We sell equipment to robotics labs, inspection firms and small system builders from a catalogue. They mount their own sensors or tools on a carrier and drive it by radio and video over rubble, mud and grass. They need a portable tracked all-terrain chassis: a bare vehicle with batteries, drives, cameras and a place for the payload. The handheld unit exists and is not part of this job.

It travels in a car and passes narrow gates. Two people can carry it, and one can lift its front end. If radio contact is lost, or someone presses stop, it must halt and hold still on a slope. Customers fit payloads with M4 screws and plug in through GX16 sockets. Tracks wear, so users must be able to mend and tighten them with hand tools.

We have a small workshop for machining, printing and assembly. Around us are the usual suppliers: foundries, sheet-metal shops, moulders, extruders, spring makers, board assemblers and dealers in standard parts.

| Target | Value |
|---|---|
| Volume | 150 a year |
| Build cost, with tooling share | 4,500 euros at most |
| Mass without payload | 20 kg |
| Payload | 15 kg (150 N) |
| Speed | 10 km/h |
| Slope, full payload | 25° steady, 35° briefly |
| Holding without power, full payload | 25° |
| Step | 150 mm |
| Running time | 3 h at a mean of 90 W |
| Length, width, height with antennas | 850, 620, 330 mm at most |
| Ground clearance, standing empty | 100 mm at least |
| Payload area | flat, 250 × 250 mm at least, two sockets |
| Lift at the front end | 210 N |
| Environment | IP54, -20 to +50 °C |

## Design

**What the slope asks of each track**

1. I size the drives for 37 kg, because my mass estimate is about 22 kg and the payload adds 15. On 25° the weight pulls with 37.1 × 9.81 × sin 25° = 154 N, or 77 N a track. A sprocket that moves eight links of 42 mm per turn has a working radius of 8 × 42 / 2π = 53.5 mm, so each needs 4.1 N m. I add 0.9 N m for track drag, an estimate. That makes 5.0 N m on 25° and 6.5 N m on 35°.

2. At 10 km/h this sprocket turns at 500 rpm. A 350 W brushless motor gives 0.75 N m at 4,500 rpm, so the reduction is 9:1: a 6:1 planetary gearbox, then a chain from 16 to 24 teeth. At 90% efficiency the sprocket gets 0.75 × 9 × 0.9 = 6.1 N m continuously and 14 N m at peak.

**Where two long motors can lie**

3. Motor, gearbox and brake are 164 mm long together. They don't fit inside an 82 mm wide track. On the sprockets' own axis they would fill the nose from side to side, where the front camera must look out. I lay them across the hull 126 mm further back. Two of them take 328 of the 334 mm between the hull walls, and this sets the vehicle's width.

4. The chain lies inside the track's loop. Its peak pull is 14 N m / 24.3 mm = 576 N, against 3.5 kN breaking load for 04C chain. The 12 mm drive shaft is stainless 420. At its keyways a 9.5 mm core sees 9.3 N m at peak, about 55 MPa in torsion; chain and arm add bending, still to be tested.

5. The drive shaft is also the front arm's pivot, which saves an axle. An aluminium outer plate ties its end to the sprocket axle's end, so that the chain cannot draw them together.

6. The chain's centres are fixed. A printed slipper presses on one strand and takes up about 4 mm of wear. The grease-filled case leaves the chain 1.3 mm to lift. It needs about 3 mm to jump a tooth.

**A track that can be mended and tightened**

7. A one-piece rubber belt would be quieter, but one cut scraps it. I use 40 links a side in glass-filled nylon with bonded rubber treads, on 4 mm stainless pins. At 12,000 links a year a mould pays.

8. The sprocket is in front with its axle 165 mm up, above the edge of a 150 mm step. Its two laminate rings drive the bosses at the links' ends. Windows in the rings let dirt out.

9. The front arm swings out by up to 10° and takes up about 9 mm of slack. For wear, two six-sided cams on the rear eye bolt hold the idler further out, by about 2.8 mm of track a step.

**Keeping the track on the ground**

10. Fixed wheels would be lighter, but would leave the track on its high spots. A sprung arm for each axle would take three shocks a side. I use two: the front arm carries a bogie with two axles, the rear arm a rocker with one road axle and the idler. Road wheels and idlers run in pairs, either side of the guide teeth.

11. Arms, beams and wheels are glass-filled nylon. In aluminium the same shapes would weigh twice as much. Bearing seats are bored after moulding, since a moulded seat would not hold the fit.

12. The rear spring gives 9.7 N/mm. At the bump stop it is squeezed 27 mm, so 265 N at a 69 mm lever carries about 121 N at the rocker's bolt, 151 mm behind the pivot. I estimate that the full load on 25° puts about 120 N there.

**A hull without tooling**

13. A cast or moulded tub needs a large tool for 150 pieces a year. The cost aim speaks against it. The hull is bolted from milled 16 mm walls, 5 mm side plates, two cross members, and a deck and belly plate of 2.5 and 2 mm sheet. One wall piece serves both sides. Nose and tail have facets and many screw bosses, so they are printed in PA12 and sealed with paint.

14. Foam gaskets 1.5 mm thick are squeezed to 1 mm in rebates and round lands. An O-ring and a lip seal close each drive housing.

15. The payload lid stands on four standoffs over the battery hatch. These also set its gasket's squeeze. An 8 mm stainless rod across the front takes the lift.

**Power, and stopping without help**

16. Two 29.6 V, 5 Ah packs hold 296 Wh. Each has its own fuse and ideal diode, so neither feeds the other. Braking current goes to a 3.9 ohm resistor on the belly plate.

17. Enable runs from a watchdog timer through the stop button. Without it the motor rail opens and the spring-applied brakes close. After 0.5 s without radio the vehicle ramps its speed down and then drops enable. Each brake holds 1 × 9 = 9 N m at the sprocket before gear friction helps.

18. Only the nose camera's lead crosses a moving joint. The antennas' leads have slack to raise the deck by 150 mm.

**Making**

- Injection moulded: links, arms, beams, wheels, idlers, rollers. The treads are moulded onto the links.
- Laser-cut, then milled or drilled: side plates, outer plates, deck, belly plate, post plates.
- Milled: hull walls, payload lid, camera housing and face.
- Turned: axles, shafts, pivots, posts, hubs, housings, sleeves.
- Printed in PA12: nose, tail, rear boxes, battery cradle, chain cases, slippers.
- Bought: gear motors with brakes, chains, pinions, shocks, packs, radio, camera modules, and ball bearings in only two sizes, 6901 and 696. The shocks' springs are coiled to order.

**Assembly and service**

1. Join belly plate, walls, cross members, nose with its camera, and tail.
2. Fit axles, pivots and posts to the side plates on the bench. Set the plates on their dowels and screw them on, then fit the front rod.
3. Put the motors in from inside and the drive housings with their shafts from outside.
4. Fit boards, radio, resistor, cradle and harness.
5. Slide on the arms with their wheels and shocks, then rollers, sprockets, chains, cases and outer plates.
6. Pin the links, wrap each track with the arms pressed in, and drive the last pin.
7. Close the deck, clamp in the packs through the hatch, and fit the lid.

A link is changed by driving out its pins. The chain is tightened by one M4 screw, the track by turning the cams. Packs charge through the tail; changing them means lifting the lid with its payload, the price of using the hatch's area twice.

**Check against the brief**

- Mass: missed. Hull 8.5, packs 2.0, drives 3.4, electronics 1.3, tracks 3.6, sprockets and chains 1.2, suspension 2.1: about 22.1 kg, an estimate. Before release the buyer has to say whether this will do; if not, the hull must lose over 2 kg, at the cost of stiffness or more milling. Where it can lose them has to be worked out; the model doesn't have this lighter hull.
- Payload: met at rest and centred; knocks and loads over one corner are to be tested. Each standoff carries 37 N, 55 mm from the wall; if 100 mm of deck shares it, about 20 MPa, against some 190 MPa yield for 5052-H32.
- Speed: met, 10.1 km/h at the motor's rated 24 V, which nearly empty packs still give: 8 cells × 3.0 V. Wound for 30 V, the motors would lose about a fifth of it as the packs drain. The same torque takes 30 / 24 = 1.25 times the current, so the drivers give 20 A, 40 A at peak, instead of 15 and 30. On the level, with the drag as estimated, each motor gives only 0.9 × 52.4 / 0.9 = 52 W at this speed. So each driver can be limited to 14 A from the packs, and fuses of 15 A do.
- Slope: 25° met in torque if the drag is as estimated, 5.0 of 6.1 N m. 35° takes 6.5 N m, above the continuous rating, so short climbs only, to be tested. On 25° with full load the rear suspension has almost no bump travel left: a stiffer rear spring has to be worked out before release. Down 25° at full speed the motors get back about 2 × (4.1 - 0.9) × 52.4 × 0.9 = 302 W, twice the resistor's 150 W, so a downhill speed limit must be set.
- Holding: met on paper, 9 N m against 4.1 on 25° and 5.6 on 35°. Brakes of 0.5 N m would hold 4.5: a thin margin on 25°, and on 35° the loaded vehicle could run away after a stop or radio loss. Holding with worn brakes, and stopping from speed on 25° by the brakes alone, are to be tested before release. The stop must not tip the loaded vehicle over its nose, since these brakes grip twice as hard as the smaller ones. They may be 24 mm long at most, or the hull must be widened: of the 6 mm between the motors, 4 are needed to slip them in, and the nose camera's lead runs there.
- Step of 150 mm: to be tested. The edge meets the track close under the sprocket axle, so grip decides.
- Running time: 296 / 90 = 3.3 h, to be tested on real ground.
- Size: met, about 750 × 558 mm, and about 290 mm high over the antennas, within 850 × 620 × 330 mm.
- Clearance: met, 115 mm at the side plates' front corners, where 100 mm are asked. At full rear bump it falls to about 80 mm at the tail.
- Payload area: met. The lid's top is 284 × 286 mm with 14 M4 threads. Its four screw heads stand 2.8 mm proud and leave 256 mm between them lengthwise; a longer flat payload needs relief holes. With screws and standoffs 5 mm further in at each end, only 246 mm would be left, 4 too few. The lid lifts off with its payload. The two GX16 sockets are in the tail.
- Front lift: met. 210 × 366 / 4 on an 8 mm rod gives 382 MPa, against about 600 MPa yield for bar tempered to 800.
- Carrying by two: about 22.1 × 9.81 / 2 = 108 N each, but only the front has a rod to hold. A rear grip isn't in the model yet and must be added.
- IP54 and temperature: to be tested. The long gaskets and painted prints are the likeliest leaks. The closed hull has no fan: its heat on a steady climb at +50 °C is still to be calculated, as is what the packs give at -20 °C.
- Volume: the processes suit 150 a year.
- Cost: not costed; parts, work and tooling share must be added up against the 4,500 euros before release. The hull without tooling, the shared wall, moulds only for running gear and two bearing sizes serve it.

design.py (build123d, millimetres) builds the pieces and their assembly, and ends with product, the parts list, where each made piece names the folder of its shop programs. Its other words: bodies: what moves as one, the first standing still; joins: how the copies of a body hold; joints: a tree, each at 0 in the pose drawn; stops: copies that meet at the end of a range; loops: pins that close a linkage; couples: gears, screws, belts and cables; rolls: how it runs on the floor; springs: their two ends; cables: drawn only; order: each copy with the way it comes from, and how far; show: about six seconds of the product at work; along: threaded on before the wire is fixed; carries: the load of its use; yearly: how many are made in a year; spec: the ratings, loads, sizes and flows of such a product; drives: what moves each axis; tools: tool points with their payload. Part 1 of 4:

FILE: design.py
"""Portable tracked all-terrain robot chassis: rated at 20 kg, 15 kg of payload, 10 km/h.

x runs across, y rearward from the sprocket axis, z up from the floor. Side -1 is the robot's right, +1 its left.
A piece of the running gear has its own z pointing outward, its own x rearward.
"""
from cmath import phase
from functools import cache
from math import asin, atan2, copysign, cos, degrees, dist, inf, pi, radians, sin, sqrt, tan

from build123d import *


# ---------------------------------------------------------------- threads and standard heads
THREAD_PITCH = {2: 0.4, 2.5: 0.45, 3: 0.5, 4: 0.7, 5: 0.8, 6: 1}
CORE = {2: 1.6, 2.5: 2.05, 3: 2.5, 4: 3.3, 5: 4.2, 6: 5}
CLEAR = {2: 2.4, 2.5: 2.9, 3: 3.4, 4: 4.5, 5: 5.5, 6: 6.6}
SINK = 2.24                          # ISO 10642 head, in diameters
CAP_HEAD = {2: 3.8, 2.5: 4.5, 3: 5.5, 4: 7, 5: 8.5, 6: 10}
HEX_KEY = {2: 1.5, 2.5: 2, 3: 2, 4: 2.5, 5: 3, 6: 4}
WASHER = {3: (7, 3.2, 0.5), 4: (9, 4.3, 0.8), 5: (10, 5.3, 1)}       # ISO 7089: outside, bore, thickness
STANDOFF_D = {3: 4.2, 5: 7.1}
INSERT_L = {3: 5, 4: 6, 5: 7}
UP, DOWN = (Align.CENTER, Align.CENTER, Align.MIN), (Align.CENTER, Align.CENTER, Align.MAX)
SIDES = {-1: "right", 1: "left"}

# ---------------------------------------------------------------- track
TRACK_X = 233                        # middle of each track
LINKS, PITCH = 40, 42
LINK_W, LINK_T = 62, 9
BOSS_D, BOSS_HOLLOW, TRACK_W = 11.5, (9.3, 3), 82    # the bosses that the sprocket drives
KNUCKLE_X, KNUCKLE_PLAY, KNUCKLE_ROOM, KNUCKLE_ROOT = (4.4, 18.4), 0.3, 5.2, 0.8
GUIDE_H, GUIDE_T, GUIDE_SKEW = 13, 2.8, 2.6
TREAD_BASE, TREAD_TOP = 6, 12        # above the pins
LUG_CORNER, LUG_ROUND, LUG_DRAFT = 1.8, 1.6, 4
SIPES_Y, SIPE_R, SIPE_DEPTH = (12.8, 22.3, 30), 3, 0.6
TREAD_KEY = 6                        # depth of the pockets that key the tread
PIN_D, PIN_L, PIN_POINT, PIN_GRIP, PIN_PLAY = 4, 80, 0.6, 0.05, 0.25
LINK_BEND = (-62, 70)                # inward until the guide teeth meet, outward until the treads do
MOULD_DRAFT, EDGE_BREAK = 0.7, 0.3

# ---------------------------------------------------------------- axes (y, z)
SPROCKET = (0, 165)
DRIVE = (126.4, 157)                 # motor, drive shaft and front arm; 0.1 short of a taut chain of 60 links
REAR_PIVOT = (429, 153.5)
ROLLERS = ((167, 195), (532, 195))
FRONT_SHOCK_TOP, REAR_SHOCK_TOP = (222, 189), (516, 168)
FRONT_ARM_L, FRONT_ARM_LEAN = 121, 7
FRONT_EYE = (19.5, -106)             # on the front arm
BOGIE_AXLES = (-72, 50)              # from the bogie's bolt
REAR_BOLT, REAR_EYE = (126, -111.5), (140, -88.5)    # on the rear arm
ROCKER_AXLE, ROCKER_KNEE, ROCKER_IDLER = (-65, -5.1), (28, 3), (64, 28.5)    # from the rocker's bolt
FRONT_TRAVEL, REAR_TRAVEL = (-10, 20), (-3, 15)      # the front arm swings out to take up 9 of slack track
BOGIE_ROCK, ROCKER_ROCK = (-12, 20), (-12, 0)        # one way they stop on the fork's lip and on the cams, the other where the track comes taut
STANCE = ("front arm", "bogie", "rear arm", "rocker")
# The closed track ties them together: a beam that rocks to its end draws the front arm right in. For each: the sprocket's turn, and the stance with its own range
GIVES_WAY = {"front arm": (0, (FRONT_TRAVEL[::-1], -8, 0, 0)),
             "bogie": (20, (FRONT_TRAVEL[1], BOGIE_ROCK, REAR_TRAVEL[0], 0)),
             "rocker": (0, (FRONT_TRAVEL[1], BOGIE_ROCK[0], REAR_TRAVEL[0], ROCKER_ROCK[::-1]))}
SPROCKET_SET = {-1: -27, 1: -32}     # the first pin in each sprocket, in degrees above straight ahead

# ---------------------------------------------------------------- sprocket and drive
POCKETS = 8
PITCH_R = PITCH / 2 / sin(pi / POCKETS)
IN_MESH = (-60, 111)                 # where the bosses leave and enter the pockets, in degrees above straight ahead
SEATED_LINK, POCKET_SWING = 3, (-250, 22)    # the link whose bosses have just entered; free, it would swing on them until it met the hub
RING_D, RING_T, RING_GAP, POCKET_D, POCKET_FLARE = 114, 5, 64, 12, 25
WINDOW_R, WINDOW_W = (24, 39), (12, 20)
HUB_D, HUB_PILOT, HUB_BOLTS = 41, 27, 35
SHAFT_D, SHOULDER_D = 12, 15.5
TIGHT_D, SLIP_D, RELIEF_D = SHAFT_D + 0.01, SHAFT_D - 0.01, SHAFT_D - 0.2    # m5 in the drive housing's bearings, g5 in all that is slid on
BONDED_D, BONDED_X = SHAFT_D - 0.02, 268             # f6 at the drive shaft's end, whose bearing is set in retaining compound
BIG_BEARING, SMALL_BEARING = (12, 24, 6, 15.8), (6, 15, 5, 8.9)      # 6901 and 696: bore, outside, width, inner ring
TURNED_SEAT, NYLON_GRIP = BIG_BEARING[1] - 0.01, 0.05                # M7 in metal; seats in nylon are bored after moulding
AXLE_FLANGE, AXLE_FLANGE_T, FLANGE_BOLTS = 34, 5, 24
CHAIN_X, CHAIN_PITCH, CHAIN_ROLLER, TOOTH_W = 258, 6.35, 3.3, 2.8    # ISO 606 04C
WHEEL_TEETH, PINION_TEETH, GEAR_RATIO = 24, 16, 6
PINION_HUB, PINION_ENDS, PINION_SCREW = 25, (-4, 11), 7.5
CHAIN_H, CHAIN_W = 5.4, 8                                            # over the side plates and the pins
CASE_ROOM, CASE_WALL, CASE_GAP = (1.3, 0.5), 1.5, 0.4                # round and beside the chain, which must lift 3 to jump; at the hubs
CASE_LUG, CASE_LUG_T = (30, -10), 5
SLIPPER_AT, SLIPPER, SLIPPER_SHOE = 72, (24, 16, 11), (40, 5)        # from the sprocket; its block; radius and thickness of its shoe
SLIPPER_TRAVEL, SLIPPER_PLAY, SLIPPER_FLOOR = 16, 0.3, 8             # takes up 4 of chain, 1% of its length
OUTER_X, OUTER_T, OUTER_W = 275, 4, 52
HOLDER_D, HOLDER_T, HOLDER_BOLTS = 46, 7, 37
HOUSING_X, HOUSING_D, HOUSING_FLANGE, HOUSING_FLANGE_T = (171, 213), 32, 56, 5
O_RING, O_RING_X, O_GROOVE = (29, 1.5), 180, (29.6, 2)               # in the hull wall's bore, squeezed 20%
O_LEAD_IN, HOUSING_HOLE = (0.7, 1.2), 33.5                           # 30 degrees on the wall's bore; the ring passes the side plate untouched
GEARBOX_BOLTS, MOTOR_D, GEARBOX_L, MOTOR_L = 45, 57, 48, 92
BRAKE_D, BRAKE_L = 48, 24
SHAFT_X, COLLAR_X = (147, 277), (207, 215)
KEY_W, KEY_DEPTH = 4, 2.5
KEYS = {"Gearbox key": (159, 20), "Pinion key": (260, 14)}           # DIN 6885 A: middle and length
CLIP_GROOVE, CLIP_W = 11.5, 1.1                                      # DIN 471 12 x 1

# ---------------------------------------------------------------- suspension
ARM_W, ARM_BOSS, ARM_WALL, FORK_W = 36, 29, 3, 24.8
POCKET_CORNER, POCKET_BLEND = 1.5, 1.2
FRONT_FORK, REAR_FORK = -96, -93     # roof of each arm's fork
FRONT_LIP, EAR_FOOT = -9, (121, -97.5)    # back of the lip that stops the bogie; underside of the rear shock's ear
BEAM_W, BEAM_H, BEAM_BOSS_W, CHANNEL_W = 24, 22, 29, 15.6
BEAM_WINDOWS, SLEEVE_D, SLEEVE_PLAY = (-42, 22), 8, 0.25
SKID_L, SKID_DROP, SKID_CROWN, SKID_RAMP = 28, 5.5, 12, 30    # where a stone lifts the track, the guide teeth slide under each beam's bolt on a skid
SKID_CORES = ((((-8, 5), (8, 5)), 5), (((0, 7.5),), 2.5))    # places and diameter: the skid is cored out behind the arm's fork
SKIRT, SKIRT_L, MOUTH_FLARE = 4, 24, 2.6             # behind each road wheel the channel's walls reach 8 down the guide teeth
CAM_T, CAM_CORNER, CAM_LOW, CAM_STEP = 4, 2, 6.5, 0.7    # each step of the track's cams takes up 2.8 more of the track
CAM_STEPS, STOP_ROUND = (0, 1, 3, 5, 4, 2), 1.5      # flat by flat: either way round, a cam clears the rocker's back; corners of the rocker's stop lug
WHEEL_D, WHEEL_FACE, WHEEL_W = 40, 29, 7
IDLER_D, IDLER_FACE, IDLER_W, IDLER_SPOKES, IDLER_BLEND = 100, 29, 10, 8, 1.2
HUB_END = 28                         # where the nuts bear on wheels and idlers
ROLLER_D, ROLLER_W, ROLLER_GAP = 40, 24, 10
POST_PLATE_T, EYE_W, EYE_SPIGOT, EYE_BUSH = 6, 8, 8, 6
POST_D = 17                                          # shock and roller posts
PIVOT_FLANGE, PIVOT_LAND = (38, 29, 3), 1.5          # diameter, flats, rim; its cone ends so far short of the arm's bearing
POST_SPIGOT, POST_THREAD, NUT_RELIEF = (10, 5.5), (6, 16.5), (3.1, 1.1)    # diameter, and length or width
FRONT_DAMPER, REAR_DAMPER = (80, 38), (66, 33)       # top eye to the body's end, and to the spring collar
SPRING_D, SPRING_SEAT = 26, 19
SEAT_PULL = 3.5                      # the rod is drawn out so far to slip the seat under the spring
FRONT_SPRING, REAR_SPRING = (3, 8, 14), (3, 6, 7)    # wire, active coils, preload in mm: 7.3 and 9.7 N/mm carry the full load on 25 degrees

# ---------------------------------------------------------------- hull
PLATE_X, PLATE_T, PLATE_Z, PLATE_KNEES = 183, 5, (120, 209), (144, 156)
PLATE_OUTER = PLATE_X + PLATE_T
PLATE_HOLES_Y, PLATE_HOLES_Z = (-14, 1, 16, 90, 121, 152, 307, 338, 369, 441, 472), 199
HULL_MID, HULL_H = DRIVE[1], 65
HULL_LOW, HULL_TOP = HULL_MID - HULL_H / 2, HULL_MID + HULL_H / 2
WALL_Y, WALL_T, WALL_RAIL, WALL_FLOOR = (72, 540), 16, 14, 1.5
WALL_THREAD = 9.5                                                    # all blind
DOWEL, DOWEL_DEPTH = (4, 10), 6                                      # ISO 2338: two place each side plate on its wall
WALL_X = PLATE_X - WALL_T
WALL_POCKETS = ((160, 187), (205, 385), (403, 516))
CROSS_Y, CROSS_T = (196, 394), 10
SCREW_ROWS = (HULL_MID - 23, HULL_MID + 23)
WALL_SCREWS_Y, NOSE_SCREW, TAIL_SCREW = (84, 526), (56, HULL_MID), (550, SCREW_ROWS[1])
ROD, ROD_D = (29, 126), 8
GASKET_T, GASKET_GAP = 1.5, 1                        # self-adhesive closed-cell foam, squeezed a third
GASKET_W, LAND_D = 6.5, 9                            # it lies in a rebate of each wall, and round a land at each screw of nose and tail
SHELL_H = HULL_H - 2 * GASKET_GAP
SHELL_LOW, SHELL_TOP = HULL_LOW + GASKET_GAP, HULL_TOP - GASKET_GAP
DECK_T, BELLY_T = 2.5, 2
DECK_Z, BELLY_Z = HULL_TOP, HULL_LOW - BELLY_T
DECK_TOP, FLOOR_Z = DECK_Z + DECK_T, BELLY_Z + BELLY_T
DECK_END, BELLY_END, TAIL_KNEE = 584, 562, 148
NOSE_FACE, NOSE_STEP = 26.5, (56, 78)
NOSE_MIDDLE, NOSE_SIDE = (41, 18), (48, 10)          # front edge of the deck, half height of the upright facet
NOTCH = ((24, 83), (36.5, 70))
NOSE_BACK = ((40, 96), (56, WALL_Y[0]))
SHELL = 3
EDGE_X, EDGE_Y = 177, (108, 175, 260, 345, 430, 500)
NOSE_SCREWS = ((30, 88), (58, 59), (118, 59), (EDGE_X, 59))
TAIL_SCREWS_X, TAIL_INSET = (36, 112), 9
HATCH_X, HATCH_Y, HATCH_SEAL = 98, (206, 468), 10                    # over the packs, their plugs and the fuses
LID_T, LID_BEVEL, LID_SKIN, LID_FOAM, LID_STANDOFF = 10, 9, 2, 5, 6
LID_GAP = LID_STANDOFF - DECK_T
LID_HALF = ((30, 143), (75, 156), (137, 156), (151, 174), (151, 466), (137, 484), (75, 484), (30, 497))
LID_SCREWS, LID_EYES = ((112, 179), (112, 445)), ((132, 185), (132, 440))
LID_GRID = (*((39, 234 + 66 * k) for k in range(4)), *((114, 250 + 66 * k) for k in range(3)))
LID_POCKETS = ((-34, 34, 206, 384), (44, 98, 206, 384), (-34, 34, 396, 468), (44, 98, 396, 468), (120, 139, 196, 429), (-34, 34, 168, 194), (44, 102, 168, 194))
BOX_X, BOX_Y, BOX_H, BOX_WALL = (122, 182.6), (540, DECK_END), 17, 2
BOX_SCREWS, BOX_LEAD = ((128, 546), (176, 578)), (-148, 553)
ANTENNA_X, ANTENNA_Z = 131, 201
WHIPS = {-1: ((-120, 601, 213), (-118, 611, 236), (-119, 626, 259), (-121, 643, 275)),
         1: ((130, 605, 206), (122, 618, 220), (109, 631, 235), (95, 645, 249))}
LOOP_GROMMET, LOOP_X, GROMMET_D = (78, 553), 145, 8

# ---------------------------------------------------------------- nose camera
CAMERA, CAMERA_TILT, CAMERA_RANGE = (52, 156), 19, (-12, 50)
CAMERA_W, CAMERA_H, CAMERA_BACK, CAMERA_FRONT, FACE_T = 46, 43, 18, 14, 3
FACE_SCREWS, MODULE_SCREWS = (35, 31), ((0, -8), (0, 8))
PANES = {"Lens window": (16, ((0, 0),)), "Lamp window": (9.5, ((13.5, 8.5), (13.5, -8.5))), "Sensor window": (5, ((-13, 0),))}
PANE_T = 1.5
BRACKET_T, BRACKET_IN, BRACKET_Z, BRACKET_NOSE = 4, 47.2, (133, 182), 31
BRACKET_SCREWS_Z, CHEEK_HOLE = (141, 173), (39, 173)
CAMERA_LEAD, LEAD_X, LEAD_HOLES = 2.2, 11, (8, 10.5)    # the lead crosses behind the camera to follow the tilt; its JST GH plug passes the holes
LEAD_FLANGE, LEAD_RECESS = (10.5, 2), (11.5, 1.6)       # the camera module squeezes the bush's flange by 20%
CLIP_X, CLIP_DROP = -88, 4

# ---------------------------------------------------------------- electrics
PACK, PACK_X, PACK_Y = (72, 150, 42), 42, 295
CRADLE_FLOOR, CRADLE_SCREWS, CLAMP_T, PAD_T, PAD_GAP = 2, 80, 2.5, 4, 3
CRADLE_H = CRADLE_FLOOR + PACK[2] + PAD_GAP
BOARD_T, BOARD_CORNER, BOARD_INSET, STANDOFF_L = 1.6, 3, 4.5, 8
BOARD_Z = BELLY_Z + STANDOFF_L
MAIN_BOARD, MAIN_MIDDLE, MAIN_AT = (170, 118), (0, -7), (0, 470)
DRIVER_BOARD, DRIVER_AT = (74, 110), (126, 266)
MAIN_PLUGS = {"right pack": (-30, -56), "left pack": (30, -56), "right driver": (-66, -56), "left driver": (66, -56), "resistor": (-47, -56),
              "right bus": (-76, 12), "left bus": (76, 12), "radio": (74, 31), "stop": (-76, 28), "switch": (-64, 45), "charger": (62, 45),
              "payload 1": (-46, 45), "payload 2": (44, 45), "nose camera": (-24, 45), "tail camera": (0, 45), "deck camera": (4, -50)}
DRIVER_PLUGS = {"phases": (0, -44), "supply": (0, 47), "hall": (-30, 16), "bus": (-30, 32.5), "brake": (32, 3)}
RESISTOR, RESISTOR_AT, RESISTOR_SCREWS = (47.5, 98, 24), (-128, 470), (37, 58)    # the belly plate is its heat sink
RESISTOR_FOOT, RESISTOR_BODY, RESISTOR_LUG = 3.7, 26, 10
RADIO, RADIO_AT, RADIO_SCREWS = (70, 104, 22), (127, 462), (58, 92)
PANEL_Z, PANEL_T = 165, 4
PANEL = {"Tail camera": (0,), "Payload socket": (-58, 58), "Main switch": (-90,), "Stop button": (-138,), "Charge socket": (90,), "Vent": (138,)}
PANEL_THREAD = 16                    # M16 x 1, as on GX16 sockets
DECK_CAMERA = (0, 535)


# ================================================================ geometry that follows from the sizes
def swung(point, angle, about=(0, 0)):
    """A point of a link, turned about the link's pivot."""
    c, s = cos(radians(angle)), sin(radians(angle))
    return about[0] + point[0] * c - point[1] * s, about[1] + point[0] * s + point[1] * c


def circle_of(diameter, count, start=0, about=(0, 0)):
    return [swung((diameter / 2, 0), start + 360 * k / count, about) for k in range(count)]


def both_sides(points):
    return [(s * x, y) for x, y in points for s in SIDES]


def symmetric(half):
    return [*half, *((-x, *rest) for x, *rest in reversed(half))]


def corners(size, about=(0, 0), inset=0):
    return [(about[0] + i * (size[0] / 2 - inset), about[1] + j * (size[1] / 2 - inset)) for i in (-1, 1) for j in (-1, 1)]


CENTRES = dist(SPROCKET, DRIVE)
CENTRES_SLOPE = degrees(atan2(DRIVE[1] - SPROCKET[1], DRIVE[0] - SPROCKET[0]))
BOGIE = swung((0, -FRONT_ARM_L), FRONT_ARM_LEAN, DRIVE)
ROCKER = swung(REAR_BOLT, 0, REAR_PIVOT)
ROAD_AXLES = [*(swung((u, 0), 0, BOGIE) for u in BOGIE_AXLES), swung(ROCKER_AXLE, 0, ROCKER)]
IDLER = swung(ROCKER_IDLER, 0, ROCKER)
RING_X = (TRACK_X - RING_GAP / 2 - RING_T, TRACK_X + RING_GAP / 2)
ARM_X = (TRACK_X - ARM_W / 2, TRACK_X + ARM_W / 2)
POST_X = PLATE_OUTER + POST_PLATE_T
SHOCKS = {"Front": (FRONT_SHOCK_TOP, DRIVE, swung(FRONT_EYE, FRONT_ARM_LEAN), FRONT_TRAVEL, FRONT_DAMPER, FRONT_SPRING),
          "Rear": (REAR_SHOCK_TOP, REAR_PIVOT, REAR_EYE, REAR_TRAVEL, REAR_DAMPER, REAR_SPRING)}


def shock_length(end, swing=0):
    top, pivot, eye = SHOCKS[end][:3]
    return dist(top, swung(eye, swing, pivot))


def spring_length(end):
    return shock_length(end) - SHOCKS[end][4][1] - SPRING_SEAT


def wrapped(first, slack):
    """Pins laid from the sprocket over rollers and idler and under the road wheels; the links stand slack off the idler."""
    pins = [swung((-PITCH_R, 0), -first - k * 360 / POCKETS, SPROCKET) for k in range(4)]
    wheels = [*((c, ROLLER_D / 2) for c in ROLLERS), (IDLER, IDLER_D / 2 + slack), *((c, WHEEL_D / 2) for c in ROAD_AXLES)]
    heading = 0
    while len(pins) <= LINKS:
        y, z = pins[-1]
        ways = [atan2(c[1] - z, c[0] - y) + asin(min(1, (r + LINK_T / 2) / dist(c, (y, z)))) for c, r in wheels]
        if len(pins) > LINKS / 2:
            ways.append(atan2(pins[0][1] - z, pins[0][0] - y))
        heading -= min((heading - way + 0.3) % (2 * pi) - 0.3 for way in ways)
        rise = max(PITCH * sin(heading), TREAD_TOP - z)
        pins.append((y + copysign(sqrt(PITCH ** 2 - rise ** 2), cos(heading)), z + rise))
    return pins


def track_pins(side):
    """The closed track: the slack at the idler is what brings the last pin onto the first."""
    tight, loose = -3, 3
    for _ in range(40):
        slack = (tight + loose) / 2
        pins = wrapped(SPROCKET_SET[side], slack)
        tight, loose = (slack, loose) if pins[-1][1] > pins[0][1] else (tight, slack)
    return pins[:LINKS]


def running_gear(front, bogie, rear, rocker):
    """Centre of each wheel as y + zj, and how far the links' middle keeps from it, with the arms and beams swung so far."""
    ahead, behind = swung((0, -FRONT_ARM_L), FRONT_ARM_LEAN + front, DRIVE), swung(REAR_BOLT, rear, REAR_PIVOT)
    wheels = [*((c, ROLLER_D) for c in ROLLERS), *((swung((u, 0), front + bogie, ahead), WHEEL_D) for u in BOGIE_AXLES),
              (swung(ROCKER_AXLE, rear + rocker, behind), WHEEL_D), (swung(ROCKER_IDLER, rear + rocker, behind), IDLER_D)]
    return [(complex(*c), (d + LINK_T) / 2) for c, d in wheels]


def settled(pins, seats, wheels, floor):
    """Eases the closed track until each link has its pitch and lies outside the wheels and above the floor; seats are the pins that the sprocket holds."""
    pins = list(pins)
    near = [[(c, r) for c, r in wheels if abs((pins[k - 1] + pins[k]) / 2 - c) < r + PITCH / 2] for k in range(LINKS)]
    for lap in range(9000):
        moved = short = max(0, 2 - lap / 100)    # drawn taut first, then let out
        for k in range(LINKS):
            a, b = pins[k - 1], pins[k]
            pull = 0.9 * (b - a) * (1 - (PITCH - short) / abs(b - a))
            a, b, moved = a + pull, b - pull, moved + abs(pull)
            for centre, r in near[k]:
                share = min(1, max(0, ((centre - a) / (b - a)).real))
                off = a + share * (b - a) - centre
                push = off * max(0, r / abs(off) - 1)
                a, b, moved = a + (1 - share) * push, b + share * push, moved + abs(push)
            for i, p in (((k - 1) % LINKS, a), (k, b)):
                pins[i] = seats.get(i, complex(p.real, max(p.imag, floor + TREAD_TOP)))
        if moved < 0.002:
            return pins
    raise ValueError("the track is too short for this stance")


def headings(pins):
    """Link k runs from pin k - 1 to pin k."""
    return [degrees(phase(pins[k] - pins[k - 1])) for k in range(LINKS)]


def signed(angle):
    return round((angle + 180) % 360 - 180, 3)


def track_moves(side, keys, floor=0):
    """The angles of one side's joints, key after key. A key is the sprocket's turn and the stances of running_gear that the track passes round."""
    name, pins, before, moves = SIDES[side], [complex(*p) for p in track_pins(side)], 0, []
    drawn = headings(pins)
    for turned, *stances in keys:
        run, before = (turned - before) * POCKETS / 360, turned
        angles = [SPROCKET_SET[side] - turned + k * 360 / POCKETS for k in range(LINKS)]
        seats = {k: complex(*swung((-PITCH_R, 0), -a, SPROCKET)) for k, a in enumerate(angles) if IN_MESH[0] < a < IN_MESH[1]}
        wheels = dict.fromkeys(wheel for stance in stances for wheel in running_gear(*stance))
        pins = settled([p + run * (pins[k - 1] - p) for k, p in enumerate(pins)], seats, wheels, floor)
        turns = [signed(now - then) for now, then in zip(headings(pins), drawn)]
        joints = {"drive": turned, **{joint: round(angle, 2) for joint, angle in zip(STANCE, stances[0])}, "pocket": signed(turns[SEATED_LINK] - turned),
                  **{f"pin {k}": signed(turns[(k + 1) % LINKS] - turns[k]) for k in range(LINKS) if k != SEATED_LINK - 1}}
        moves.append({f"{name} {joint}": angle for joint, angle in joints.items()})
    return moves


@cache
def room_to_swing(side, joint):
    """Where the other arms, beams and links go while a joint of the running gear runs through its range inside the closed track."""
    turned, stance = GIVES_WAY[joint]
    swings, steps = STANCE.index(joint), 16
    start, end = stance[swings]
    sweep = [(*stance[:swings], start + (end - start) * k / steps, *stance[swings + 1:]) for k in range(steps + 1)]
    keys = [(turned * k / 4, [angle * k / 4 for angle in sweep[0]]) for k in range(1, 4)] + [(turned, *sweep[:k + 1]) for k in range(0, len(sweep), 4)]
    return track_moves(side, keys, floor=-inf)[-1]


# ================================================================ features that many pieces share
def outline(points, radius=0, plane=Plane.XY):
    """A polygon with rounded corners; a point's third number is a radius of its own."""
    with BuildSketch(plane) as sketch:
        radii = {tuple(p[:2]): p[2] if len(p) > 2 else radius for p in points}
        points = list(radii)
        clockwise = sum((b[0] - a[0]) * (b[1] + a[1]) for a, b in zip(points, points[1:] + points[:1])) > 0
        Polygon(*(points[::-1] if clockwise else points), align=None)
        for r in sorted(set(radii.values()) - {0}):
            fillet([v for v in sketch.vertices() if any(radii[p] == r and dist(p, (v.X, v.Y)) < 0.01 for p in points)], r)
    return sketch.sketch


def stepped(outside, inside=(), start=0, edge=0.4):
    """Half section of a turned piece. outside, inside: (diameter, where it ends along z). Projecting edges are chamfered."""
    def run(steps):
        ends = [start, *(z for _, z in steps)]
        return [(d / 2, z) for (d, _), a, b in zip(steps, ends, ends[1:]) for z in (a, b)]
    loop = run(outside) + run(inside or [(0, outside[-1][1])])[::-1]
    points = []
    for a, b, c in zip(loop[-1:] + loop, loop, loop[1:] + loop[:1]):
        if edge and b[0] and (b[0] - a[0]) * (c[1] - b[1]) > (b[1] - a[1]) * (c[0] - b[0]) and min(dist(a, b), dist(b, c)) > 2.2 * edge:
            points += [tuple(p + (q - p) * edge / dist(b, end) for p, q in zip(b, end)) for end in (a, c)]
        else:
            points.append(b)
    return outline(points, plane=Plane.XZ)


def drilled(diameter, depth):
    """A hole down from each current location."""
    Cylinder(diameter / 2, depth, align=DOWN, mode=Mode.SUBTRACT)


def tapped(size, depth):
    """A blind thread, drilled three pitches deeper."""
    drilled(size, depth)
    drilled(CORE[size], depth + 3 * THREAD_PITCH[size])


def countersunk(size, depth):
    drilled(CLEAR[size], depth)
    Cone(size / 2, size * SINK / 2 + 0.05, size * (SINK - 1) / 2 + 0.05, align=DOWN, mode=Mode.SUBTRACT)


def lead_in(diameter, size):
    Cone(diameter / 2 - 0.1, diameter / 2 + size, size + 0.1, align=DOWN, mode=Mode.SUBTRACT)


def break_rim(piece, *ends):
    """Breaks the outer edge of a plate's lower (0) and upper (-1) face."""
    faces = piece.faces().sort_by(Axis.Z)
    chamfer([edge for end in ends for edge in faces[end].outer_wire().edges()], EDGE_BREAK)


def insert_hole(size):
    drilled(size + 1, INSERT_L[size] + 1.5)


def facing(origin, way):
    """A location on a face that looks along way."""
    return Location(Plane(origin, z_dir=way))


def on_top(points, z):
    return [Pos(x, y, z) for x, y in points]


def underneath(points, z):
    return [facing((x, y, z), (0, 0, -1)) for x, y in points]


def toothed(diameter, pitch_r, gaps, gap_d, flare):
    """A sprocket's outline: round seats on the pitch circle that open toward the rim."""
    r, reach = gap_d / 2, diameter / 2 - pitch_r + 2
    root = swung((0, r), flare)
    tip = (reach, root[1] + (reach - root[0]) * tan(radians(flare)))
    with BuildSketch() as sketch:
        Circle(diameter / 2)
        with PolarLocations(pitch_r, gaps):
            Circle(r, mode=Mode.SUBTRACT)
            Polygon((root[0], -root[1]), (tip[0], -tip[1]), tip, root, align=None, mode=Mode.SUBTRACT)
    return sketch.sketch


def chain_radius(teeth):
    return CHAIN_PITCH / 2 / sin(pi / teeth)


def chain_teeth(teeth):
    return toothed(2 * chain_radius(teeth) + 3, chain_radius(teeth), teeth, CHAIN_ROLLER + 0.1, 30)


# ================================================================ track
LINK_POCKETS = (((0,), 5, 19.5), ((-11.4, 11.4), 9.6, 22.5), ((-24.6, 24.6), 8.8, 19.5))    # one in line with each knuckle: x, width, y
POCKET_L, GUIDE_HOLE = 31, (PITCH / 2 - 2, -12)


def tread_keys():
    with BuildPart() as keys:
        with BuildSketch(Plane.XY.offset(LINK_T / 2)):
            for places, width, y in LINK_POCKETS:
                with Locations(*((x, y) for x in places)):
                    Rectangle(width, POCKET_L)
        extrude(amount=TREAD_KEY, taper=2)
        fillet(keys.edges().group_by(Axis.Z)[1], 1.5)
        mirror(about=Plane.XY.offset(LINK_T / 2), mode=Mode.REPLACE)
    return keys.part


def make_track_link():
    """The pin is fast in the three knuckles at y = 0 and runs in the two at y = PITCH; the tread lies on +z."""
    a, b = KNUCKLE_X
    near, far, past = KNUCKLE_ROOM, PITCH - KNUCKLE_ROOM, LINK_T
    plan = symmetric([(a, -past), (a, near), (b, near), (b, -past), (LINK_W / 2, -past), (LINK_W / 2, far - 2), (LINK_W / 2 - 1, far),
                      (b - KNUCKLE_PLAY, far), (b - KNUCKLE_PLAY, PITCH + past), (a + KNUCKLE_PLAY, PITCH + past), (a + KNUCKLE_PLAY, far)])
    with BuildPart() as link:
        extrude(outline(plan), LINK_T / 2)
        draft(link.faces().group_by(Axis.Z)[1], Plane.XY, MOULD_DRAFT)
        fillet([edge for edge in link.part.edges() if edge.is_interior], KNUCKLE_ROOT)
        mirror(about=Plane.XY)
        with BuildSketch(Plane.YZ):
            with Locations((PITCH / 2, 0)):
                SlotCenterToCenter(PITCH, LINK_T)
        extrude(amount=LINK_W, both=True, mode=Mode.INTERSECT)
        with Locations(*(facing((s * TRACK_W / 2, 0, 0), (s, 0, 0)) for s in SIDES)):
            Cylinder(BOSS_D / 2, (TRACK_W - LINK_W) / 2 + 0.2, align=DOWN)
        # the guide tooth is skewed, so that its ends lap past its neighbours' round a wheel
        blade = [(GUIDE_SKEW + s * GUIDE_T / 2, 1.5) for s in (-1, 1)] + [(-GUIDE_SKEW + s * GUIDE_T / 2, far - 0.3) for s in (1, -1)]
        extrude(outline(blade, plane=Plane.XY.offset(-2.5)), -(GUIDE_H + 2), taper=MOULD_DRAFT)
        add(tread_keys(), mode=Mode.SUBTRACT)
        for d, place in ((PIN_D - PIN_GRIP, (0, 0)), (PIN_D + PIN_PLAY, (PITCH, 0)), (PIN_D, GUIDE_HOLE)):
            with Locations(facing((TRACK_W / 2, *place), (1, 0, 0))):
                drilled(d, TRACK_W)
        with Locations(*(facing((s * TRACK_W / 2, 0, 0), (s, 0, 0)) for s in SIDES)):
            drilled(*BOSS_HOLLOW)
    return link.part


SIDE_LUG = [(19.8, 7), (26, 7), (26, 13.5), (28.5, 15), (28.5, 20), (26, 21.5), (26, 34), (19.8, 34), (19.8, 29.5), (17, 27.5), (9.2, 34), (4.5, 34), (4.5, 29.3), (19.8, 17.7)]
CHEVRON = symmetric([(2, 10), (5, 7), (18.5, 7), (4, 17)])


def lug(shape):
    """A tapered block with rounded corners and rounded top edges."""
    base = Plane.XY.offset(TREAD_BASE)
    with BuildPart() as block:
        extrude(outline(shape, plane=base), TREAD_TOP - TREAD_BASE)
        draft(block.faces().group_by(Axis.Z)[1], base, LUG_DRAFT)
        _, uprights, top = block.part.edges().group_by(Axis.Z)
        crowned = block.part.fillet(LUG_ROUND, top)
        fillet([edge for edge in uprights if not edge.is_interior], LUG_CORNER)
        add(crowned, mode=Mode.INTERSECT)
    return block.part


def make_track_tread():
    with BuildPart() as tread:
        with BuildSketch(Plane.XY.offset(LINK_T / 2)):
            with Locations((0, PITCH / 2)):
                RectangleRounded(LINK_W - 3, PITCH - 2 * KNUCKLE_ROOM - 1, 1)
        extrude(amount=TREAD_BASE - LINK_T / 2)
        for shape in (SIDE_LUG, [(-x, y) for x, y in SIDE_LUG], CHEVRON):
            add(lug(shape))
        with Locations(*((0, y, TREAD_TOP + SIPE_R - SIPE_DEPTH) for y in SIPES_Y)):
            Cylinder(SIPE_R, LINK_W, rotation=(0, 90, 0), mode=Mode.SUBTRACT)
        with Locations(*on_top(both_sides([(24, 17.5)]), TREAD_TOP)):
            drilled(1.5, 0.5)
        extrude(outline(symmetric([(7.5, 12), (7.5, 31)]), plane=Plane.XY.offset(TREAD_BASE)), 0.6)
        add(tread_keys())
    return tread.part


def make_track_pin():
    # The end that holds in the link is knurled; it is drawn smooth
    with BuildPart() as pin:
        revolve(stepped([(PIN_D, PIN_L / 2)], start=-PIN_L / 2, edge=PIN_POINT))
    return pin.part


# ================================================================ sprocket and drive
def make_sprocket_ring():
    (r0, r1), (w0, w1) = WINDOW_R, WINDOW_W
    window = outline([(r0, -w0 / 2), (r1, -w1 / 2), (r1, w1 / 2), (r0, w0 / 2)], 2.2)
    with BuildPart() as ring:
        extrude(toothed(RING_D, PITCH_R, POCKETS, POCKET_D, POCKET_FLARE), RING_T)
        with BuildSketch():
            with PolarLocations(0, POCKETS, 180 / POCKETS):
                add(window)
            Circle(HUB_PILOT / 2)
        extrude(amount=RING_T, mode=Mode.SUBTRACT)
        with Locations(*on_top(circle_of(HUB_BOLTS, 4), RING_T)):
            drilled(CLEAR[3], RING_T)
    return ring.part


HUB_L, HUB_BODY = RING_GAP + 2 * RING_T, CHAIN_X - TOOTH_W / 2 - RING_X[0]
CHAIN_WHEEL_T = HUB_L - RING_T - HUB_BODY


def make_sprocket_hub():
    seat, width = TURNED_SEAT, BIG_BEARING[2]
    with BuildPart() as hub:
        revolve(stepped([(HUB_PILOT - 0.05, RING_T), (HUB_D, HUB_BODY), (HUB_PILOT - 0.05, HUB_L)],
                        [(seat, width + 1), (21, HUB_L - width - 1), (seat, HUB_L)], edge=0.3))
        with Locations(*underneath(circle_of(HUB_BOLTS, 4), RING_T), *on_top(circle_of(HUB_BOLTS, 4), HUB_BODY)):
            tapped(3, 8)
    return hub.part


def make_chain_wheel():
    with BuildPart() as wheel:
        extrude(chain_teeth(WHEEL_TEETH), TOOTH_W)
        Cylinder(HUB_D / 2, CHAIN_WHEEL_T, align=UP)
        with Locations((0, 0, CHAIN_WHEEL_T)):
            drilled(HUB_PILOT, CHAIN_WHEEL_T)
        with Locations(*on_top(circle_of(HUB_BOLTS, 4), CHAIN_WHEEL_T)):
            drilled(CLEAR[3], CHAIN_WHEEL_T)
    return wheel.part


def make_sprocket_axle():
    """z = 0 is the side plate's outer face. It ends short of the outer plate, so that its screw clamps the spacers and inner rings."""
    end = OUTER_X - PLATE_OUTER - 0.3
    with BuildPart() as axle:
        revolve(stepped([(SHAFT_D - 0.02, 0), (AXLE_FLANGE, AXLE_FLANGE_T), (SHOULDER_D, RING_X[0] + 1 - PLATE_OUTER), (SLIP_D, end)], start=-PLATE_T))
        with Locations(*on_top(circle_of(FLANGE_BOLTS, 6, 30), AXLE_FLANGE_T)):
            drilled(4, AXLE_FLANGE_T)
        with Locations((0, 0, end)):
            tapped(5, 10)
    return axle.part


def tube(outside, inside, length):
    with BuildPart() as piece:
        revolve(stepped([(outside, length)], [(inside, length)], edge=0))
    return piece.part


AXLE_SPACER_X = RING_X[1] + RING_T - 1
HUB_SPACER_X = (RING_X[0] + 1 + BIG_BEARING[2], AXLE_SPACER_X - BIG_BEARING[2])


def make_hub_spacer():
    return tube(SHOULDER_D, SHAFT_D + 0.2, HUB_SPACER_X[1] - HUB_SPACER_X[0])


def make_axle_spacer():
    return tube(SHOULDER_D, SHAFT_D + 0.2, OUTER_X - AXLE_SPACER_X)


def make_outer_plate():
    """The sprocket's axis is at the origin, the drive shaft on +x."""
    with BuildPart() as plate:
        with BuildSketch():
            with Locations((CENTRES / 2, 0)):
                SlotCenterToCenter(CENTRES, OUTER_W)
        extrude(amount=OUTER_T)
        chamfer(plate.edges().group_by(Axis.Z)[-1], 0.6)
        with Locations((0, 0, OUTER_T)):
            countersunk(5, OUTER_T)
        with Locations((CENTRES, 0, OUTER_T)):
            drilled(BIG_BEARING[1], OUTER_T)
            with PolarLocations(HOLDER_BOLTS / 2, 6, 30):
                countersunk(3, OUTER_T)
    return plate.part


HOLDER_HOLES = circle_of(HOLDER_BOLTS, 6, 30)
CASE_HOLES = [p for p in HOLDER_HOLES if p[0] < -1]      # the two screws toward the sprocket pass on into the chain case
HOLDER_THREADS = [p for p in HOLDER_HOLES if p not in CASE_HOLES]


def make_bearing_holder():
    with BuildPart() as holder:
        revolve(stepped([(HOLDER_D, HOLDER_T)], [(21, 2), (TURNED_SEAT, HOLDER_T)]))
        for places, d in ((HOLDER_THREADS, 3), (CASE_HOLES, CLEAR[3])):
            with Locations(*on_top(places, HOLDER_T)):
                drilled(d, HOLDER_T)
    return holder.part


GROOVE_Z = [O_RING_X - PLATE_OUTER + s * O_GROOVE[1] / 2 for s in (-1, 1)]


def make_drive_housing():
    """z = 0 is the side plate's outer face."""
    inner, outer = (x - PLATE_OUTER for x in HOUSING_X)
    seat, width = TURNED_SEAT, BIG_BEARING[2]
    with BuildPart() as housing:
        revolve(stepped([(HOUSING_D - 0.04, GROOVE_Z[0]), (O_GROOVE[0], GROOVE_Z[1]), (HOUSING_D - 0.04, 0), (HOUSING_FLANGE, HOUSING_FLANGE_T), (HOUSING_D, outer)],
                        [(seat, inner + width + 1), (21, COLLAR_X[0] - width - PLATE_OUTER), (seat, outer)], start=inner, edge=0.6))
        with Locations(*on_top(circle_of(GEARBOX_BOLTS, 4, 45), HOUSING_FLANGE_T)):
            drilled(CLEAR[4], HOUSING_FLANGE_T)
    return housing.part


SHAFT_CLIPS_X = (HOUSING_X[0] + 1 - CLIP_W - 0.1, ARM_X[1] + 0.1)
SHAFT_RELIEF_X = (HOUSING_X[0] + BIG_BEARING[2] + 2, COLLAR_X[0] - BIG_BEARING[2] - 1)


def make_drive_shaft():
    """z = 0 is the end in the gearbox."""
    (a, b), (c0, c1), end = (x - SHAFT_X[0] for x in SHAFT_CLIPS_X), (x - SHAFT_X[0] for x in COLLAR_X), SHAFT_X[1] - SHAFT_X[0]
    with BuildPart() as shaft:
        revolve(stepped([(SLIP_D, a), (CLIP_GROOVE, a + CLIP_W), (TIGHT_D, c0), (15, c1), (SLIP_D, b), (CLIP_GROOVE, b + CLIP_W), (SLIP_D, BONDED_X - SHAFT_X[0]), (BONDED_D, end)]))
        r0, r1 = (x - SHAFT_X[0] for x in SHAFT_RELIEF_X)
        revolve(outline([(TIGHT_D / 2, r0), (RELIEF_D / 2, r0 + 1), (RELIEF_D / 2, r1 - 1), (TIGHT_D / 2, r1), (SHAFT_D, r1), (SHAFT_D, r0)], plane=Plane.XZ), mode=Mode.SUBTRACT)
        with BuildSketch(Plane((SHAFT_D / 2 - KEY_DEPTH, 0, 0), x_dir=(0, 0, 1), z_dir=(1, 0, 0))):
            for x, length in KEYS.values():
                with Locations((x - SHAFT_X[0], 0)):
                    SlotOverall(length, KEY_W)
        extrude(amount=KEY_W, mode=Mode.SUBTRACT)
    return shaft.part


def keyed_bore(start, end):
    with BuildSketch(Plane.XY.offset(start)) as bore:
        Circle(SHAFT_D / 2 + 0.005)
        Rectangle(SHAFT_D / 2 + 1.8, KEY_W + 0.02, align=(Align.MIN, Align.CENTER))
    extrude(bore.sketch, end - start, mode=Mode.SUBTRACT)


def make_pinion():
    with BuildPart() as pinion:
        extrude(chain_teeth(PINION_TEETH), TOOTH_W)
        revolve(stepped([(PINION_HUB, PINION_ENDS[1])], start=PINION_ENDS[0]))
        keyed_bore(*PINION_ENDS)
        with Locations(facing((0, PINION_HUB / 2, PINION_SCREW), (0, 1, 0))):
            drilled(4, 8)
    return pinion.part


def chain_outline(grow):
    """The chain's pitch line, grown. The sprocket's axis is at the origin, the drive shaft on +x."""
    wheels = ((0, 0), chain_radius(WHEEL_TEETH) + grow), ((CENTRES, 0), chain_radius(PINION_TEETH) + grow)
    lean = 90 - degrees(asin((wheels[0][1] - wheels[1][1]) / CENTRES))
    upper = [swung((r, 0), lean, centre) for centre, r in wheels]
    with BuildSketch() as sketch:
        add(outline([*upper, *((x, -y) for x, y in upper[::-1])]))
        for centre, r in wheels:
            with Locations(centre):
                Circle(r)
    return sketch.sketch


def make_chain(side):
    # The sprocket's axis is at the origin. The chain's side plates are drawn as two bands
    pinion, big, small = (DRIVE[0] - SPROCKET[0], DRIVE[1] - SPROCKET[1]), chain_radius(WHEEL_TEETH), chain_radius(PINION_TEETH)
    ahead = sorted(a for k in range(WHEEL_TEETH) if 79 < (a := (k * 360 / WHEEL_TEETH - SPROCKET_SET[side]) % 360) < 274)
    behind = [k * 360 / PINION_TEETH for k in range(-4, 5)]
    arcs = [swung((big, 0), a) for a in ahead], [swung((small, 0), a, pinion) for a in behind]
    rollers = []
    for arc, following in (arcs, arcs[::-1]):
        a, b = arc[-1], following[0]
        count = round(dist(a, b) / CHAIN_PITCH)
        rollers += [*arc, *((a[0] + (b[0] - a[0]) * k / count, a[1] + (b[1] - a[1]) * k / count) for k in range(1, count))]
    with BuildPart() as chain:
        with BuildSketch(Plane.XY.offset(1.6), Plane.XY.offset(-CHAIN_W / 2)):
            add(chain_outline(CHAIN_H / 2) - chain_outline(-CHAIN_H / 2), rotation=CENTRES_SLOPE)
        extrude(amount=CHAIN_W / 2 - 1.6)
        with Locations(*rollers):
            Cylinder(CHAIN_ROLLER / 2, 3.2)
    return chain.part


CASE_INSERTS = {copysign(1, y): Pos(CENTRES + x, y, OUTER_X - HOLDER_T - CHAIN_X) for x, y in CASE_HOLES}
CASE_JOINT = facing((CASE_LUG[0], 0, CASE_LUG[1]), (0, 1, 0))
SLIPPER_FACE = chain_radius(WHEEL_TEETH) + (chain_radius(PINION_TEETH) - chain_radius(WHEEL_TEETH)) * SLIPPER_AT / CENTRES + CHAIN_H / 2 + 0.15
SLIPPER_BACK, SLIPPER_Z = SLIPPER_FACE + SLIPPER_SHOE[1], -CHAIN_W / 2 - CASE_ROOM[1] - SLIPPER[2] / 2
SLIPPER_INSERT = facing((SLIPPER_AT, SLIPPER_BACK - SLIPPER[1], SLIPPER_Z), (0, -1, 0))
SLIPPER_SCREW = SLIPPER_INSERT * Pos(0, 0, SLIPPER_TRAVEL + SLIPPER_FLOOR)


def make_chain_slipper():
    """Its shoe lies on one strand of the chain. A screw draws it in as the chain wears."""
    (length, height, width), (radius, shoe) = SLIPPER, SLIPPER_SHOE
    with BuildPart() as slipper:
        with BuildSketch(Plane.XY.offset(SLIPPER_Z)):
            with Locations((SLIPPER_AT, SLIPPER_FACE)):
                Rectangle(length, shoe, align=(Align.CENTER, Align.MIN))
                Circle(radius, align=(Align.CENTER, Align.MIN), mode=Mode.INTERSECT)
        extrude(amount=CHAIN_W / 2 - SLIPPER_Z)
        with Locations((SLIPPER_AT, SLIPPER_BACK - height / 2, SLIPPER_Z)):
            Box(length, height, width)
        with Locations(SLIPPER_INSERT):
            insert_hole(4)
            drilled(CLEAR[4], height)
    return slipper.part

def slipper_way(wall, floor, mode):
    """The box in the case in which the slipper slides."""
    grow, outer = SLIPPER_PLAY + wall, CHAIN_W / 2 + CASE_ROOM[1] + wall
    with Locations((SLIPPER_AT, SLIPPER_BACK + grow, outer)):
        Box(SLIPPER[0] + 2 * grow, grow + SLIPPER[1] + SLIPPER_TRAVEL + floor, outer - SLIPPER_Z + SLIPPER[2] / 2 + grow, align=(Align.CENTER, Align.MAX, Align.MAX), mode=mode)


def case_half(half):
    """Half of the grease-filled case, split along the line of centres; z = 0 is the chain's middle. Its walls guide both strands."""
    around, beside = CHAIN_H / 2 + CASE_ROOM[0], CHAIN_W / 2 + CASE_ROOM[1]
    boss = CASE_INSERTS[half]
    with BuildPart() as case:
        extrude(chain_outline(around + CASE_WALL), beside + CASE_WALL, both=True)
        slipper_way(CASE_WALL, SLIPPER_FLOOR, Mode.ADD)
        extrude(chain_outline(around), beside, both=True, mode=Mode.SUBTRACT)
        slipper_way(0, 0, Mode.SUBTRACT)
        with Locations(SLIPPER_SCREW):
            drilled(CLEAR[4], SLIPPER_FLOOR)
        for x, d in ((0, HUB_D), (CENTRES, PINION_HUB)):
            with Locations((x, 0)):
                Cylinder(d / 2 + CASE_GAP, 2 * CHAIN_W, mode=Mode.SUBTRACT)
        split(bisect_by=Plane((0, 0, 0), z_dir=(0, half, 0)))
        with Locations(boss):
            Cylinder(3.8, boss.position.Z - beside, align=DOWN)
            insert_hole(3)
        lug = CASE_LUG_T if half > 0 else INSERT_L[3] + 3
        with Locations((CASE_LUG[0], half * lug / 2, CASE_LUG[1])):
            Box(8, lug, -2 * (CASE_LUG[1] + beside + CASE_WALL))
        with Locations(CASE_JOINT * Pos(0, 0, CASE_LUG_T * (half > 0))):
            drilled(CLEAR[3], lug) if half > 0 else insert_hole(3)
    return case.part


def make_chain_case():
    return case_half(-1)


def make_chain_case_lid():
    return case_half(1)


def make_gearbox_housing():
    """z = 0 is the mounting face, as on the motor's other parts."""
    with BuildPart() as housing:
        revolve(stepped([(MOTOR_D - 1, 0), (HOUSING_D - 0.04, 3)], [(8.2, -GEARBOX_L + 8), (44, -22), (22.2, 3)], start=-GEARBOX_L))
        with Locations(*circle_of(GEARBOX_BOLTS, 4, 45)):
            drilled(4, 11)
    return housing.part


def make_gearbox_output():
    """The planet carrier with its hollow shaft; z = 0 is the floor of the bore."""
    floor = SHAFT_X[0] - 1 - WALL_X
    with BuildPart() as output:
        revolve(stepped([(43, -22.2 - floor), (22, 2 - floor)], [(10.2, -28 - floor), (0, 2 - floor)], start=-GEARBOX_L + 8.2 - floor))
        keyed_bore(0, 2 - floor)
    return output.part


def make_motor_stator():
    back = -GEARBOX_L - MOTOR_L
    with BuildPart() as stator:
        revolve(stepped([(48, back + 12), (MOTOR_D, -GEARBOX_L)], [(0, back + 10), (8.1, back + 24), (31, -GEARBOX_L - 12), (8.1, -GEARBOX_L)], start=back, edge=1))
    return stator.part


def make_motor_brake():
    back = -GEARBOX_L - MOTOR_L
    with BuildPart() as brake:
        revolve(stepped([(BRAKE_D, back)], start=back - BRAKE_L, edge=1))
    return brake.part


def make_motor_rotor():
    back = -GEARBOX_L - MOTOR_L
    with BuildPart() as rotor:
        revolve(stepped([(8, back + 24.2), (30, -GEARBOX_L - 12.2), (8, -GEARBOX_L + 8.4), (10, -28.2)], start=back + 10.2))
    return rotor.part


# ================================================================ suspension
def arm_body(shape, pocket, cheek, fork):
    """An I-section arm on a boss with two bearing seats, and a fork at its lower end."""
    _, seat, width, _ = BIG_BEARING
    with BuildPart() as arm:
        extrude(shape, ARM_W / 2, taper=MOULD_DRAFT)
        for sketch, depth in ((pocket, (ARM_W - ARM_WALL) / 2), (cheek, 2.5)):
            extrude(Pos(0, 0, ARM_W / 2) * sketch, -depth, taper=MOULD_DRAFT, mode=Mode.SUBTRACT)
        fillet(arm.edges().group_by(Axis.Z)[1], POCKET_BLEND)
        mirror(about=Plane.XY)
        with Locations(Pos(0, 0, ARM_W / 2), facing((0, 0, -ARM_W / 2), (0, 0, -1))):
            drilled(seat - NYLON_GRIP, width)
            lead_in(seat - NYLON_GRIP, 0.5)
        with Locations(Pos(0, 0, -width * 2), facing((0, 0, width * 2), (0, 0, -1))):
            Cone(10.9, 10.75, width * 2, align=UP, mode=Mode.SUBTRACT)
        add(fork, mode=Mode.SUBTRACT)
    return arm.part


def slot_below(u0, u1, roof, width, at, depth=70):
    """The room of a slot that is open downward and has its width at the height at."""
    lean = tan(radians(MOULD_DRAFT))
    with BuildPart() as room:
        extrude(outline(symmetric([(width / 2 + (at - v) * lean, v) for v in (roof - depth, roof)]), plane=Plane((u1, 0, 0), x_dir=(0, 0, 1), z_dir=(-1, 0, 0))), u1 - u0)
    return room.part


def front_fork():
    """The arm's front wall goes on down as a lip, on which the bogie's back lies flat at the end of its rock."""
    tilt = radians(BOGIE_ROCK[0] - FRONT_ARM_LEAN)
    back = lambda u: -FRONT_ARM_L + BEAM_H / 2 / cos(tilt) + u * tan(tilt)
    lip = outline([(-20, FRONT_FORK + 1), (FRONT_LIP, FRONT_FORK + 1), (FRONT_LIP - 0.3, back(FRONT_LIP - 0.3)), (-20, back(-20))])
    return slot_below(-40, 45, FRONT_FORK, FORK_W, -FRONT_ARM_L) - extrude(lip, ARM_W, both=True, mode=Mode.PRIVATE)


def rear_fork():
    u, v = EAR_FOOT
    foot = outline([(u - 3, REAR_FORK + 1), (u, v), (170, v), (170, REAR_FORK + 1)])
    return slot_below(85, 160, REAR_FORK, FORK_W, REAR_BOLT[1]) - extrude(foot, ARM_W, both=True, mode=Mode.PRIVATE)


def rear_ear_gap():
    u, v = REAR_EYE
    return slot_below(u - 10, 160, v + 12, EYE_W + 0.4, v, 22) + slot_below(u - 19, 160, v + 1, EYE_W + 0.4, v, 11)


def arm_outline(points, radius, ends):
    with BuildSketch() as sketch:
        add(outline(points, radius))
        Circle(ARM_BOSS / 2)
        for centre, r in ends:
            with Locations(centre):
                Circle(r)
    return sketch.sketch


def arm_pocket(points, radius, clear):
    with BuildSketch() as sketch:
        add(outline(points, radius))
        for centre, r in clear:
            with Locations(centre):
                Circle(r, mode=Mode.SUBTRACT)
        if at_boss := sketch.vertices().filter_by(lambda v: abs(Vector(v).length - ARM_BOSS / 2) < 0.01):
            fillet(at_boss, POCKET_CORNER)
    return sketch.sketch


def make_front_arm():
    """The pivot is at the origin, the bogie's bolt on -y."""
    bolt = (0, -FRONT_ARM_L)
    shape = arm_outline([(-13.5, 0), (-19.5, -32), (-13.5, -90), (-12.5, -126), (-1, -130), (8, -123), (12, -114), (21, -110), (21, -102), (9, -88), (14.5, -36), (13, 0)], 4, [(FRONT_EYE, 6)])
    pocket = arm_pocket([(-12.2, -6), (-16.7, -32), (-10.6, -93.2), (11, -93.2), (6.2, -88, 5), (11.7, -36), (10.8, -6)], POCKET_CORNER, [((0, 0), ARM_BOSS / 2)])
    cheek = arm_pocket([(-10.6, -95.5), (-10, -119), (5, -119), (10, -111.5), (16, -109), (16, -100.5), (11.5, -95.5)], 1, [(bolt, 6.5), (FRONT_EYE, 5.5)])
    with BuildPart() as arm:
        add(arm_body(shape, pocket, cheek, front_fork()))
        for centre, d in ((bolt, 5.2), (FRONT_EYE, 4.2)):
            with Locations((*centre, ARM_W / 2)):
                drilled(d, ARM_W)
    return arm.part


def make_rear_arm():
    """The pivot is at the origin."""
    shape = arm_outline([(-8, -8), (41, -58.5, 14), (82, -65.5, 14), (121, -118.5), (133, -110), (100, -53, 14), (44, -34, 50), (6, 4)], 6, [(REAR_BOLT, 8.5)])
    pocket = arm_pocket([(-2, -10.2), (42.3, -55.9, 11), (83.6, -62.9, 17), (103.8, -90.4), (118.9, -90.4), (98.2, -55.3, 11), (42.5, -36.4, 53), (7.5, -1.4)], POCKET_CORNER, [((0, 0), ARM_BOSS / 2)])
    cheek = arm_pocket([(105.7, -93), (121, -113.7), (128.5, -107.7), (120, -93)], 1, [(REAR_BOLT, 6.5)])
    with BuildSketch() as ear:
        add(outline([(116.5, -84.5), (EAR_FOOT[0] + 1, EAR_FOOT[1]), (REAR_EYE[0], EAR_FOOT[1]), (REAR_EYE[0] + 4.5, REAR_EYE[1] - 2), (REAR_EYE[0], -84)]))
        with Locations(REAR_EYE):
            Circle(5.5)
    with BuildPart() as arm:
        add(arm_body(shape, pocket, cheek, rear_fork()))
        extrude(ear.sketch, EYE_W, both=True, taper=MOULD_DRAFT)
        add(rear_ear_gap(), mode=Mode.SUBTRACT)
        for centre, d in ((REAR_BOLT, 5.2), (REAR_EYE, 4.2)):
            with Locations((*centre, ARM_W / 2)):
                drilled(d, ARM_W)
    return arm.part


BOGIE_SADDLE = (22.5, 14.7)          # room for the shock's eye
BOGIE_SPINE = [(BOGIE_AXLES[0], 0), (BOGIE_AXLES[1], 0)]
ROCKER_SPINE = [ROCKER_AXLE, (0, 0), ROCKER_KNEE, ROCKER_IDLER]
BOGIE_MOUTHS, ROCKER_MOUTHS = (7.5, 3), (3, 3)    # over the axles: the highest is where the track wraps the lead wheels
# A hollow lug in the rocker's knee bears on the cams from behind, so that the track's pull runs along the arm's ear and does not bend it
STOP_FACE, STOP_TOP = REAR_EYE[0] - REAR_BOLT[0] + CAM_LOW, ROCKER_IDLER[1]
STOP_LUG = [(STOP_FACE, ROCKER_KNEE[1]), (STOP_FACE, STOP_TOP), ROCKER_IDLER]
STOP_CORE = [(STOP_FACE + ARM_WALL, ROCKER_KNEE[1]), (STOP_FACE + ARM_WALL + 0.4, STOP_TOP - ARM_WALL, STOP_ROUND), (ROCKER_IDLER[0], STOP_TOP - ARM_WALL)]


def beam_skid():
    """Section of the skid that joins the channel's walls: a ramp from either end to a round crown under the bolt."""
    apex = -SKID_DROP - SKID_CROWN * (1 / cos(radians(SKID_RAMP)) - 1)
    end = [(SKID_L / 2, apex + SKID_L / 2 * tan(radians(SKID_RAMP))), (SKID_L / 2 + 0.3, BEAM_H / 2)]
    return outline([(0, apex, SKID_CROWN), *symmetric(end)])


def beam_channel(spine, mouths, core=None):
    """The room under a beam's back, in which the guide teeth run: open downward, with a flared mouth at each end and a window to each side of the skid."""
    (u0, v0), (u1, v1), lift = spine[0], spine[-1], BEAM_H / 2 - ARM_WALL
    under = lambda u: next(a[1] + (b[1] - a[1]) * (u - a[0]) / (b[0] - a[0]) + lift for a, b in zip(spine, spine[1:]) if u <= b[0])
    roof = [(u, v + lift) for u, v in spine]
    front, back = ([(u + s * 21, -45), (u + s * 20, v + mouth), (u, v + mouth)] for (u, v), s, mouth in zip((spine[0], spine[-1]), (-1, 1), mouths))
    with BuildPart() as channel:
        with BuildSketch():
            add(outline([*front, *roof, *back[::-1]]))
            if core:
                add(outline(core))
            with Locations(spine[0], spine[-1]):
                Circle(lift - 0.02)
            add(beam_skid(), mode=Mode.SUBTRACT)
        extrude(amount=CHANNEL_W, both=True)
        flare = [(u + s * reach, CHANNEL_W / 2 + wide) for u, s in ((u0, -1), (u1, 1)) for reach, wide in ((22, MOUTH_FLARE), (BEAM_H / 2, MOUTH_FLARE), (7, 0))[::-s]]
        plans = [outline([(u, s * (w - v * tan(radians(MOULD_DRAFT)))) for s in SIDES for u, w in flare[::s]], plane=Plane.XZ.offset(-v)) for v in (-50, 50)]
        loft(plans, ruled=True, mode=Mode.INTERSECT)
        for u in BEAM_WINDOWS:
            with BuildSketch(Plane((u, under(u) - 8, 0), x_dir=(1, 0, 0), z_dir=(0, 1, 0))):
                RectangleRounded(14, 10, 2)
            extrude(amount=STOP_TOP if core else 20, taper=2)
    return channel.part
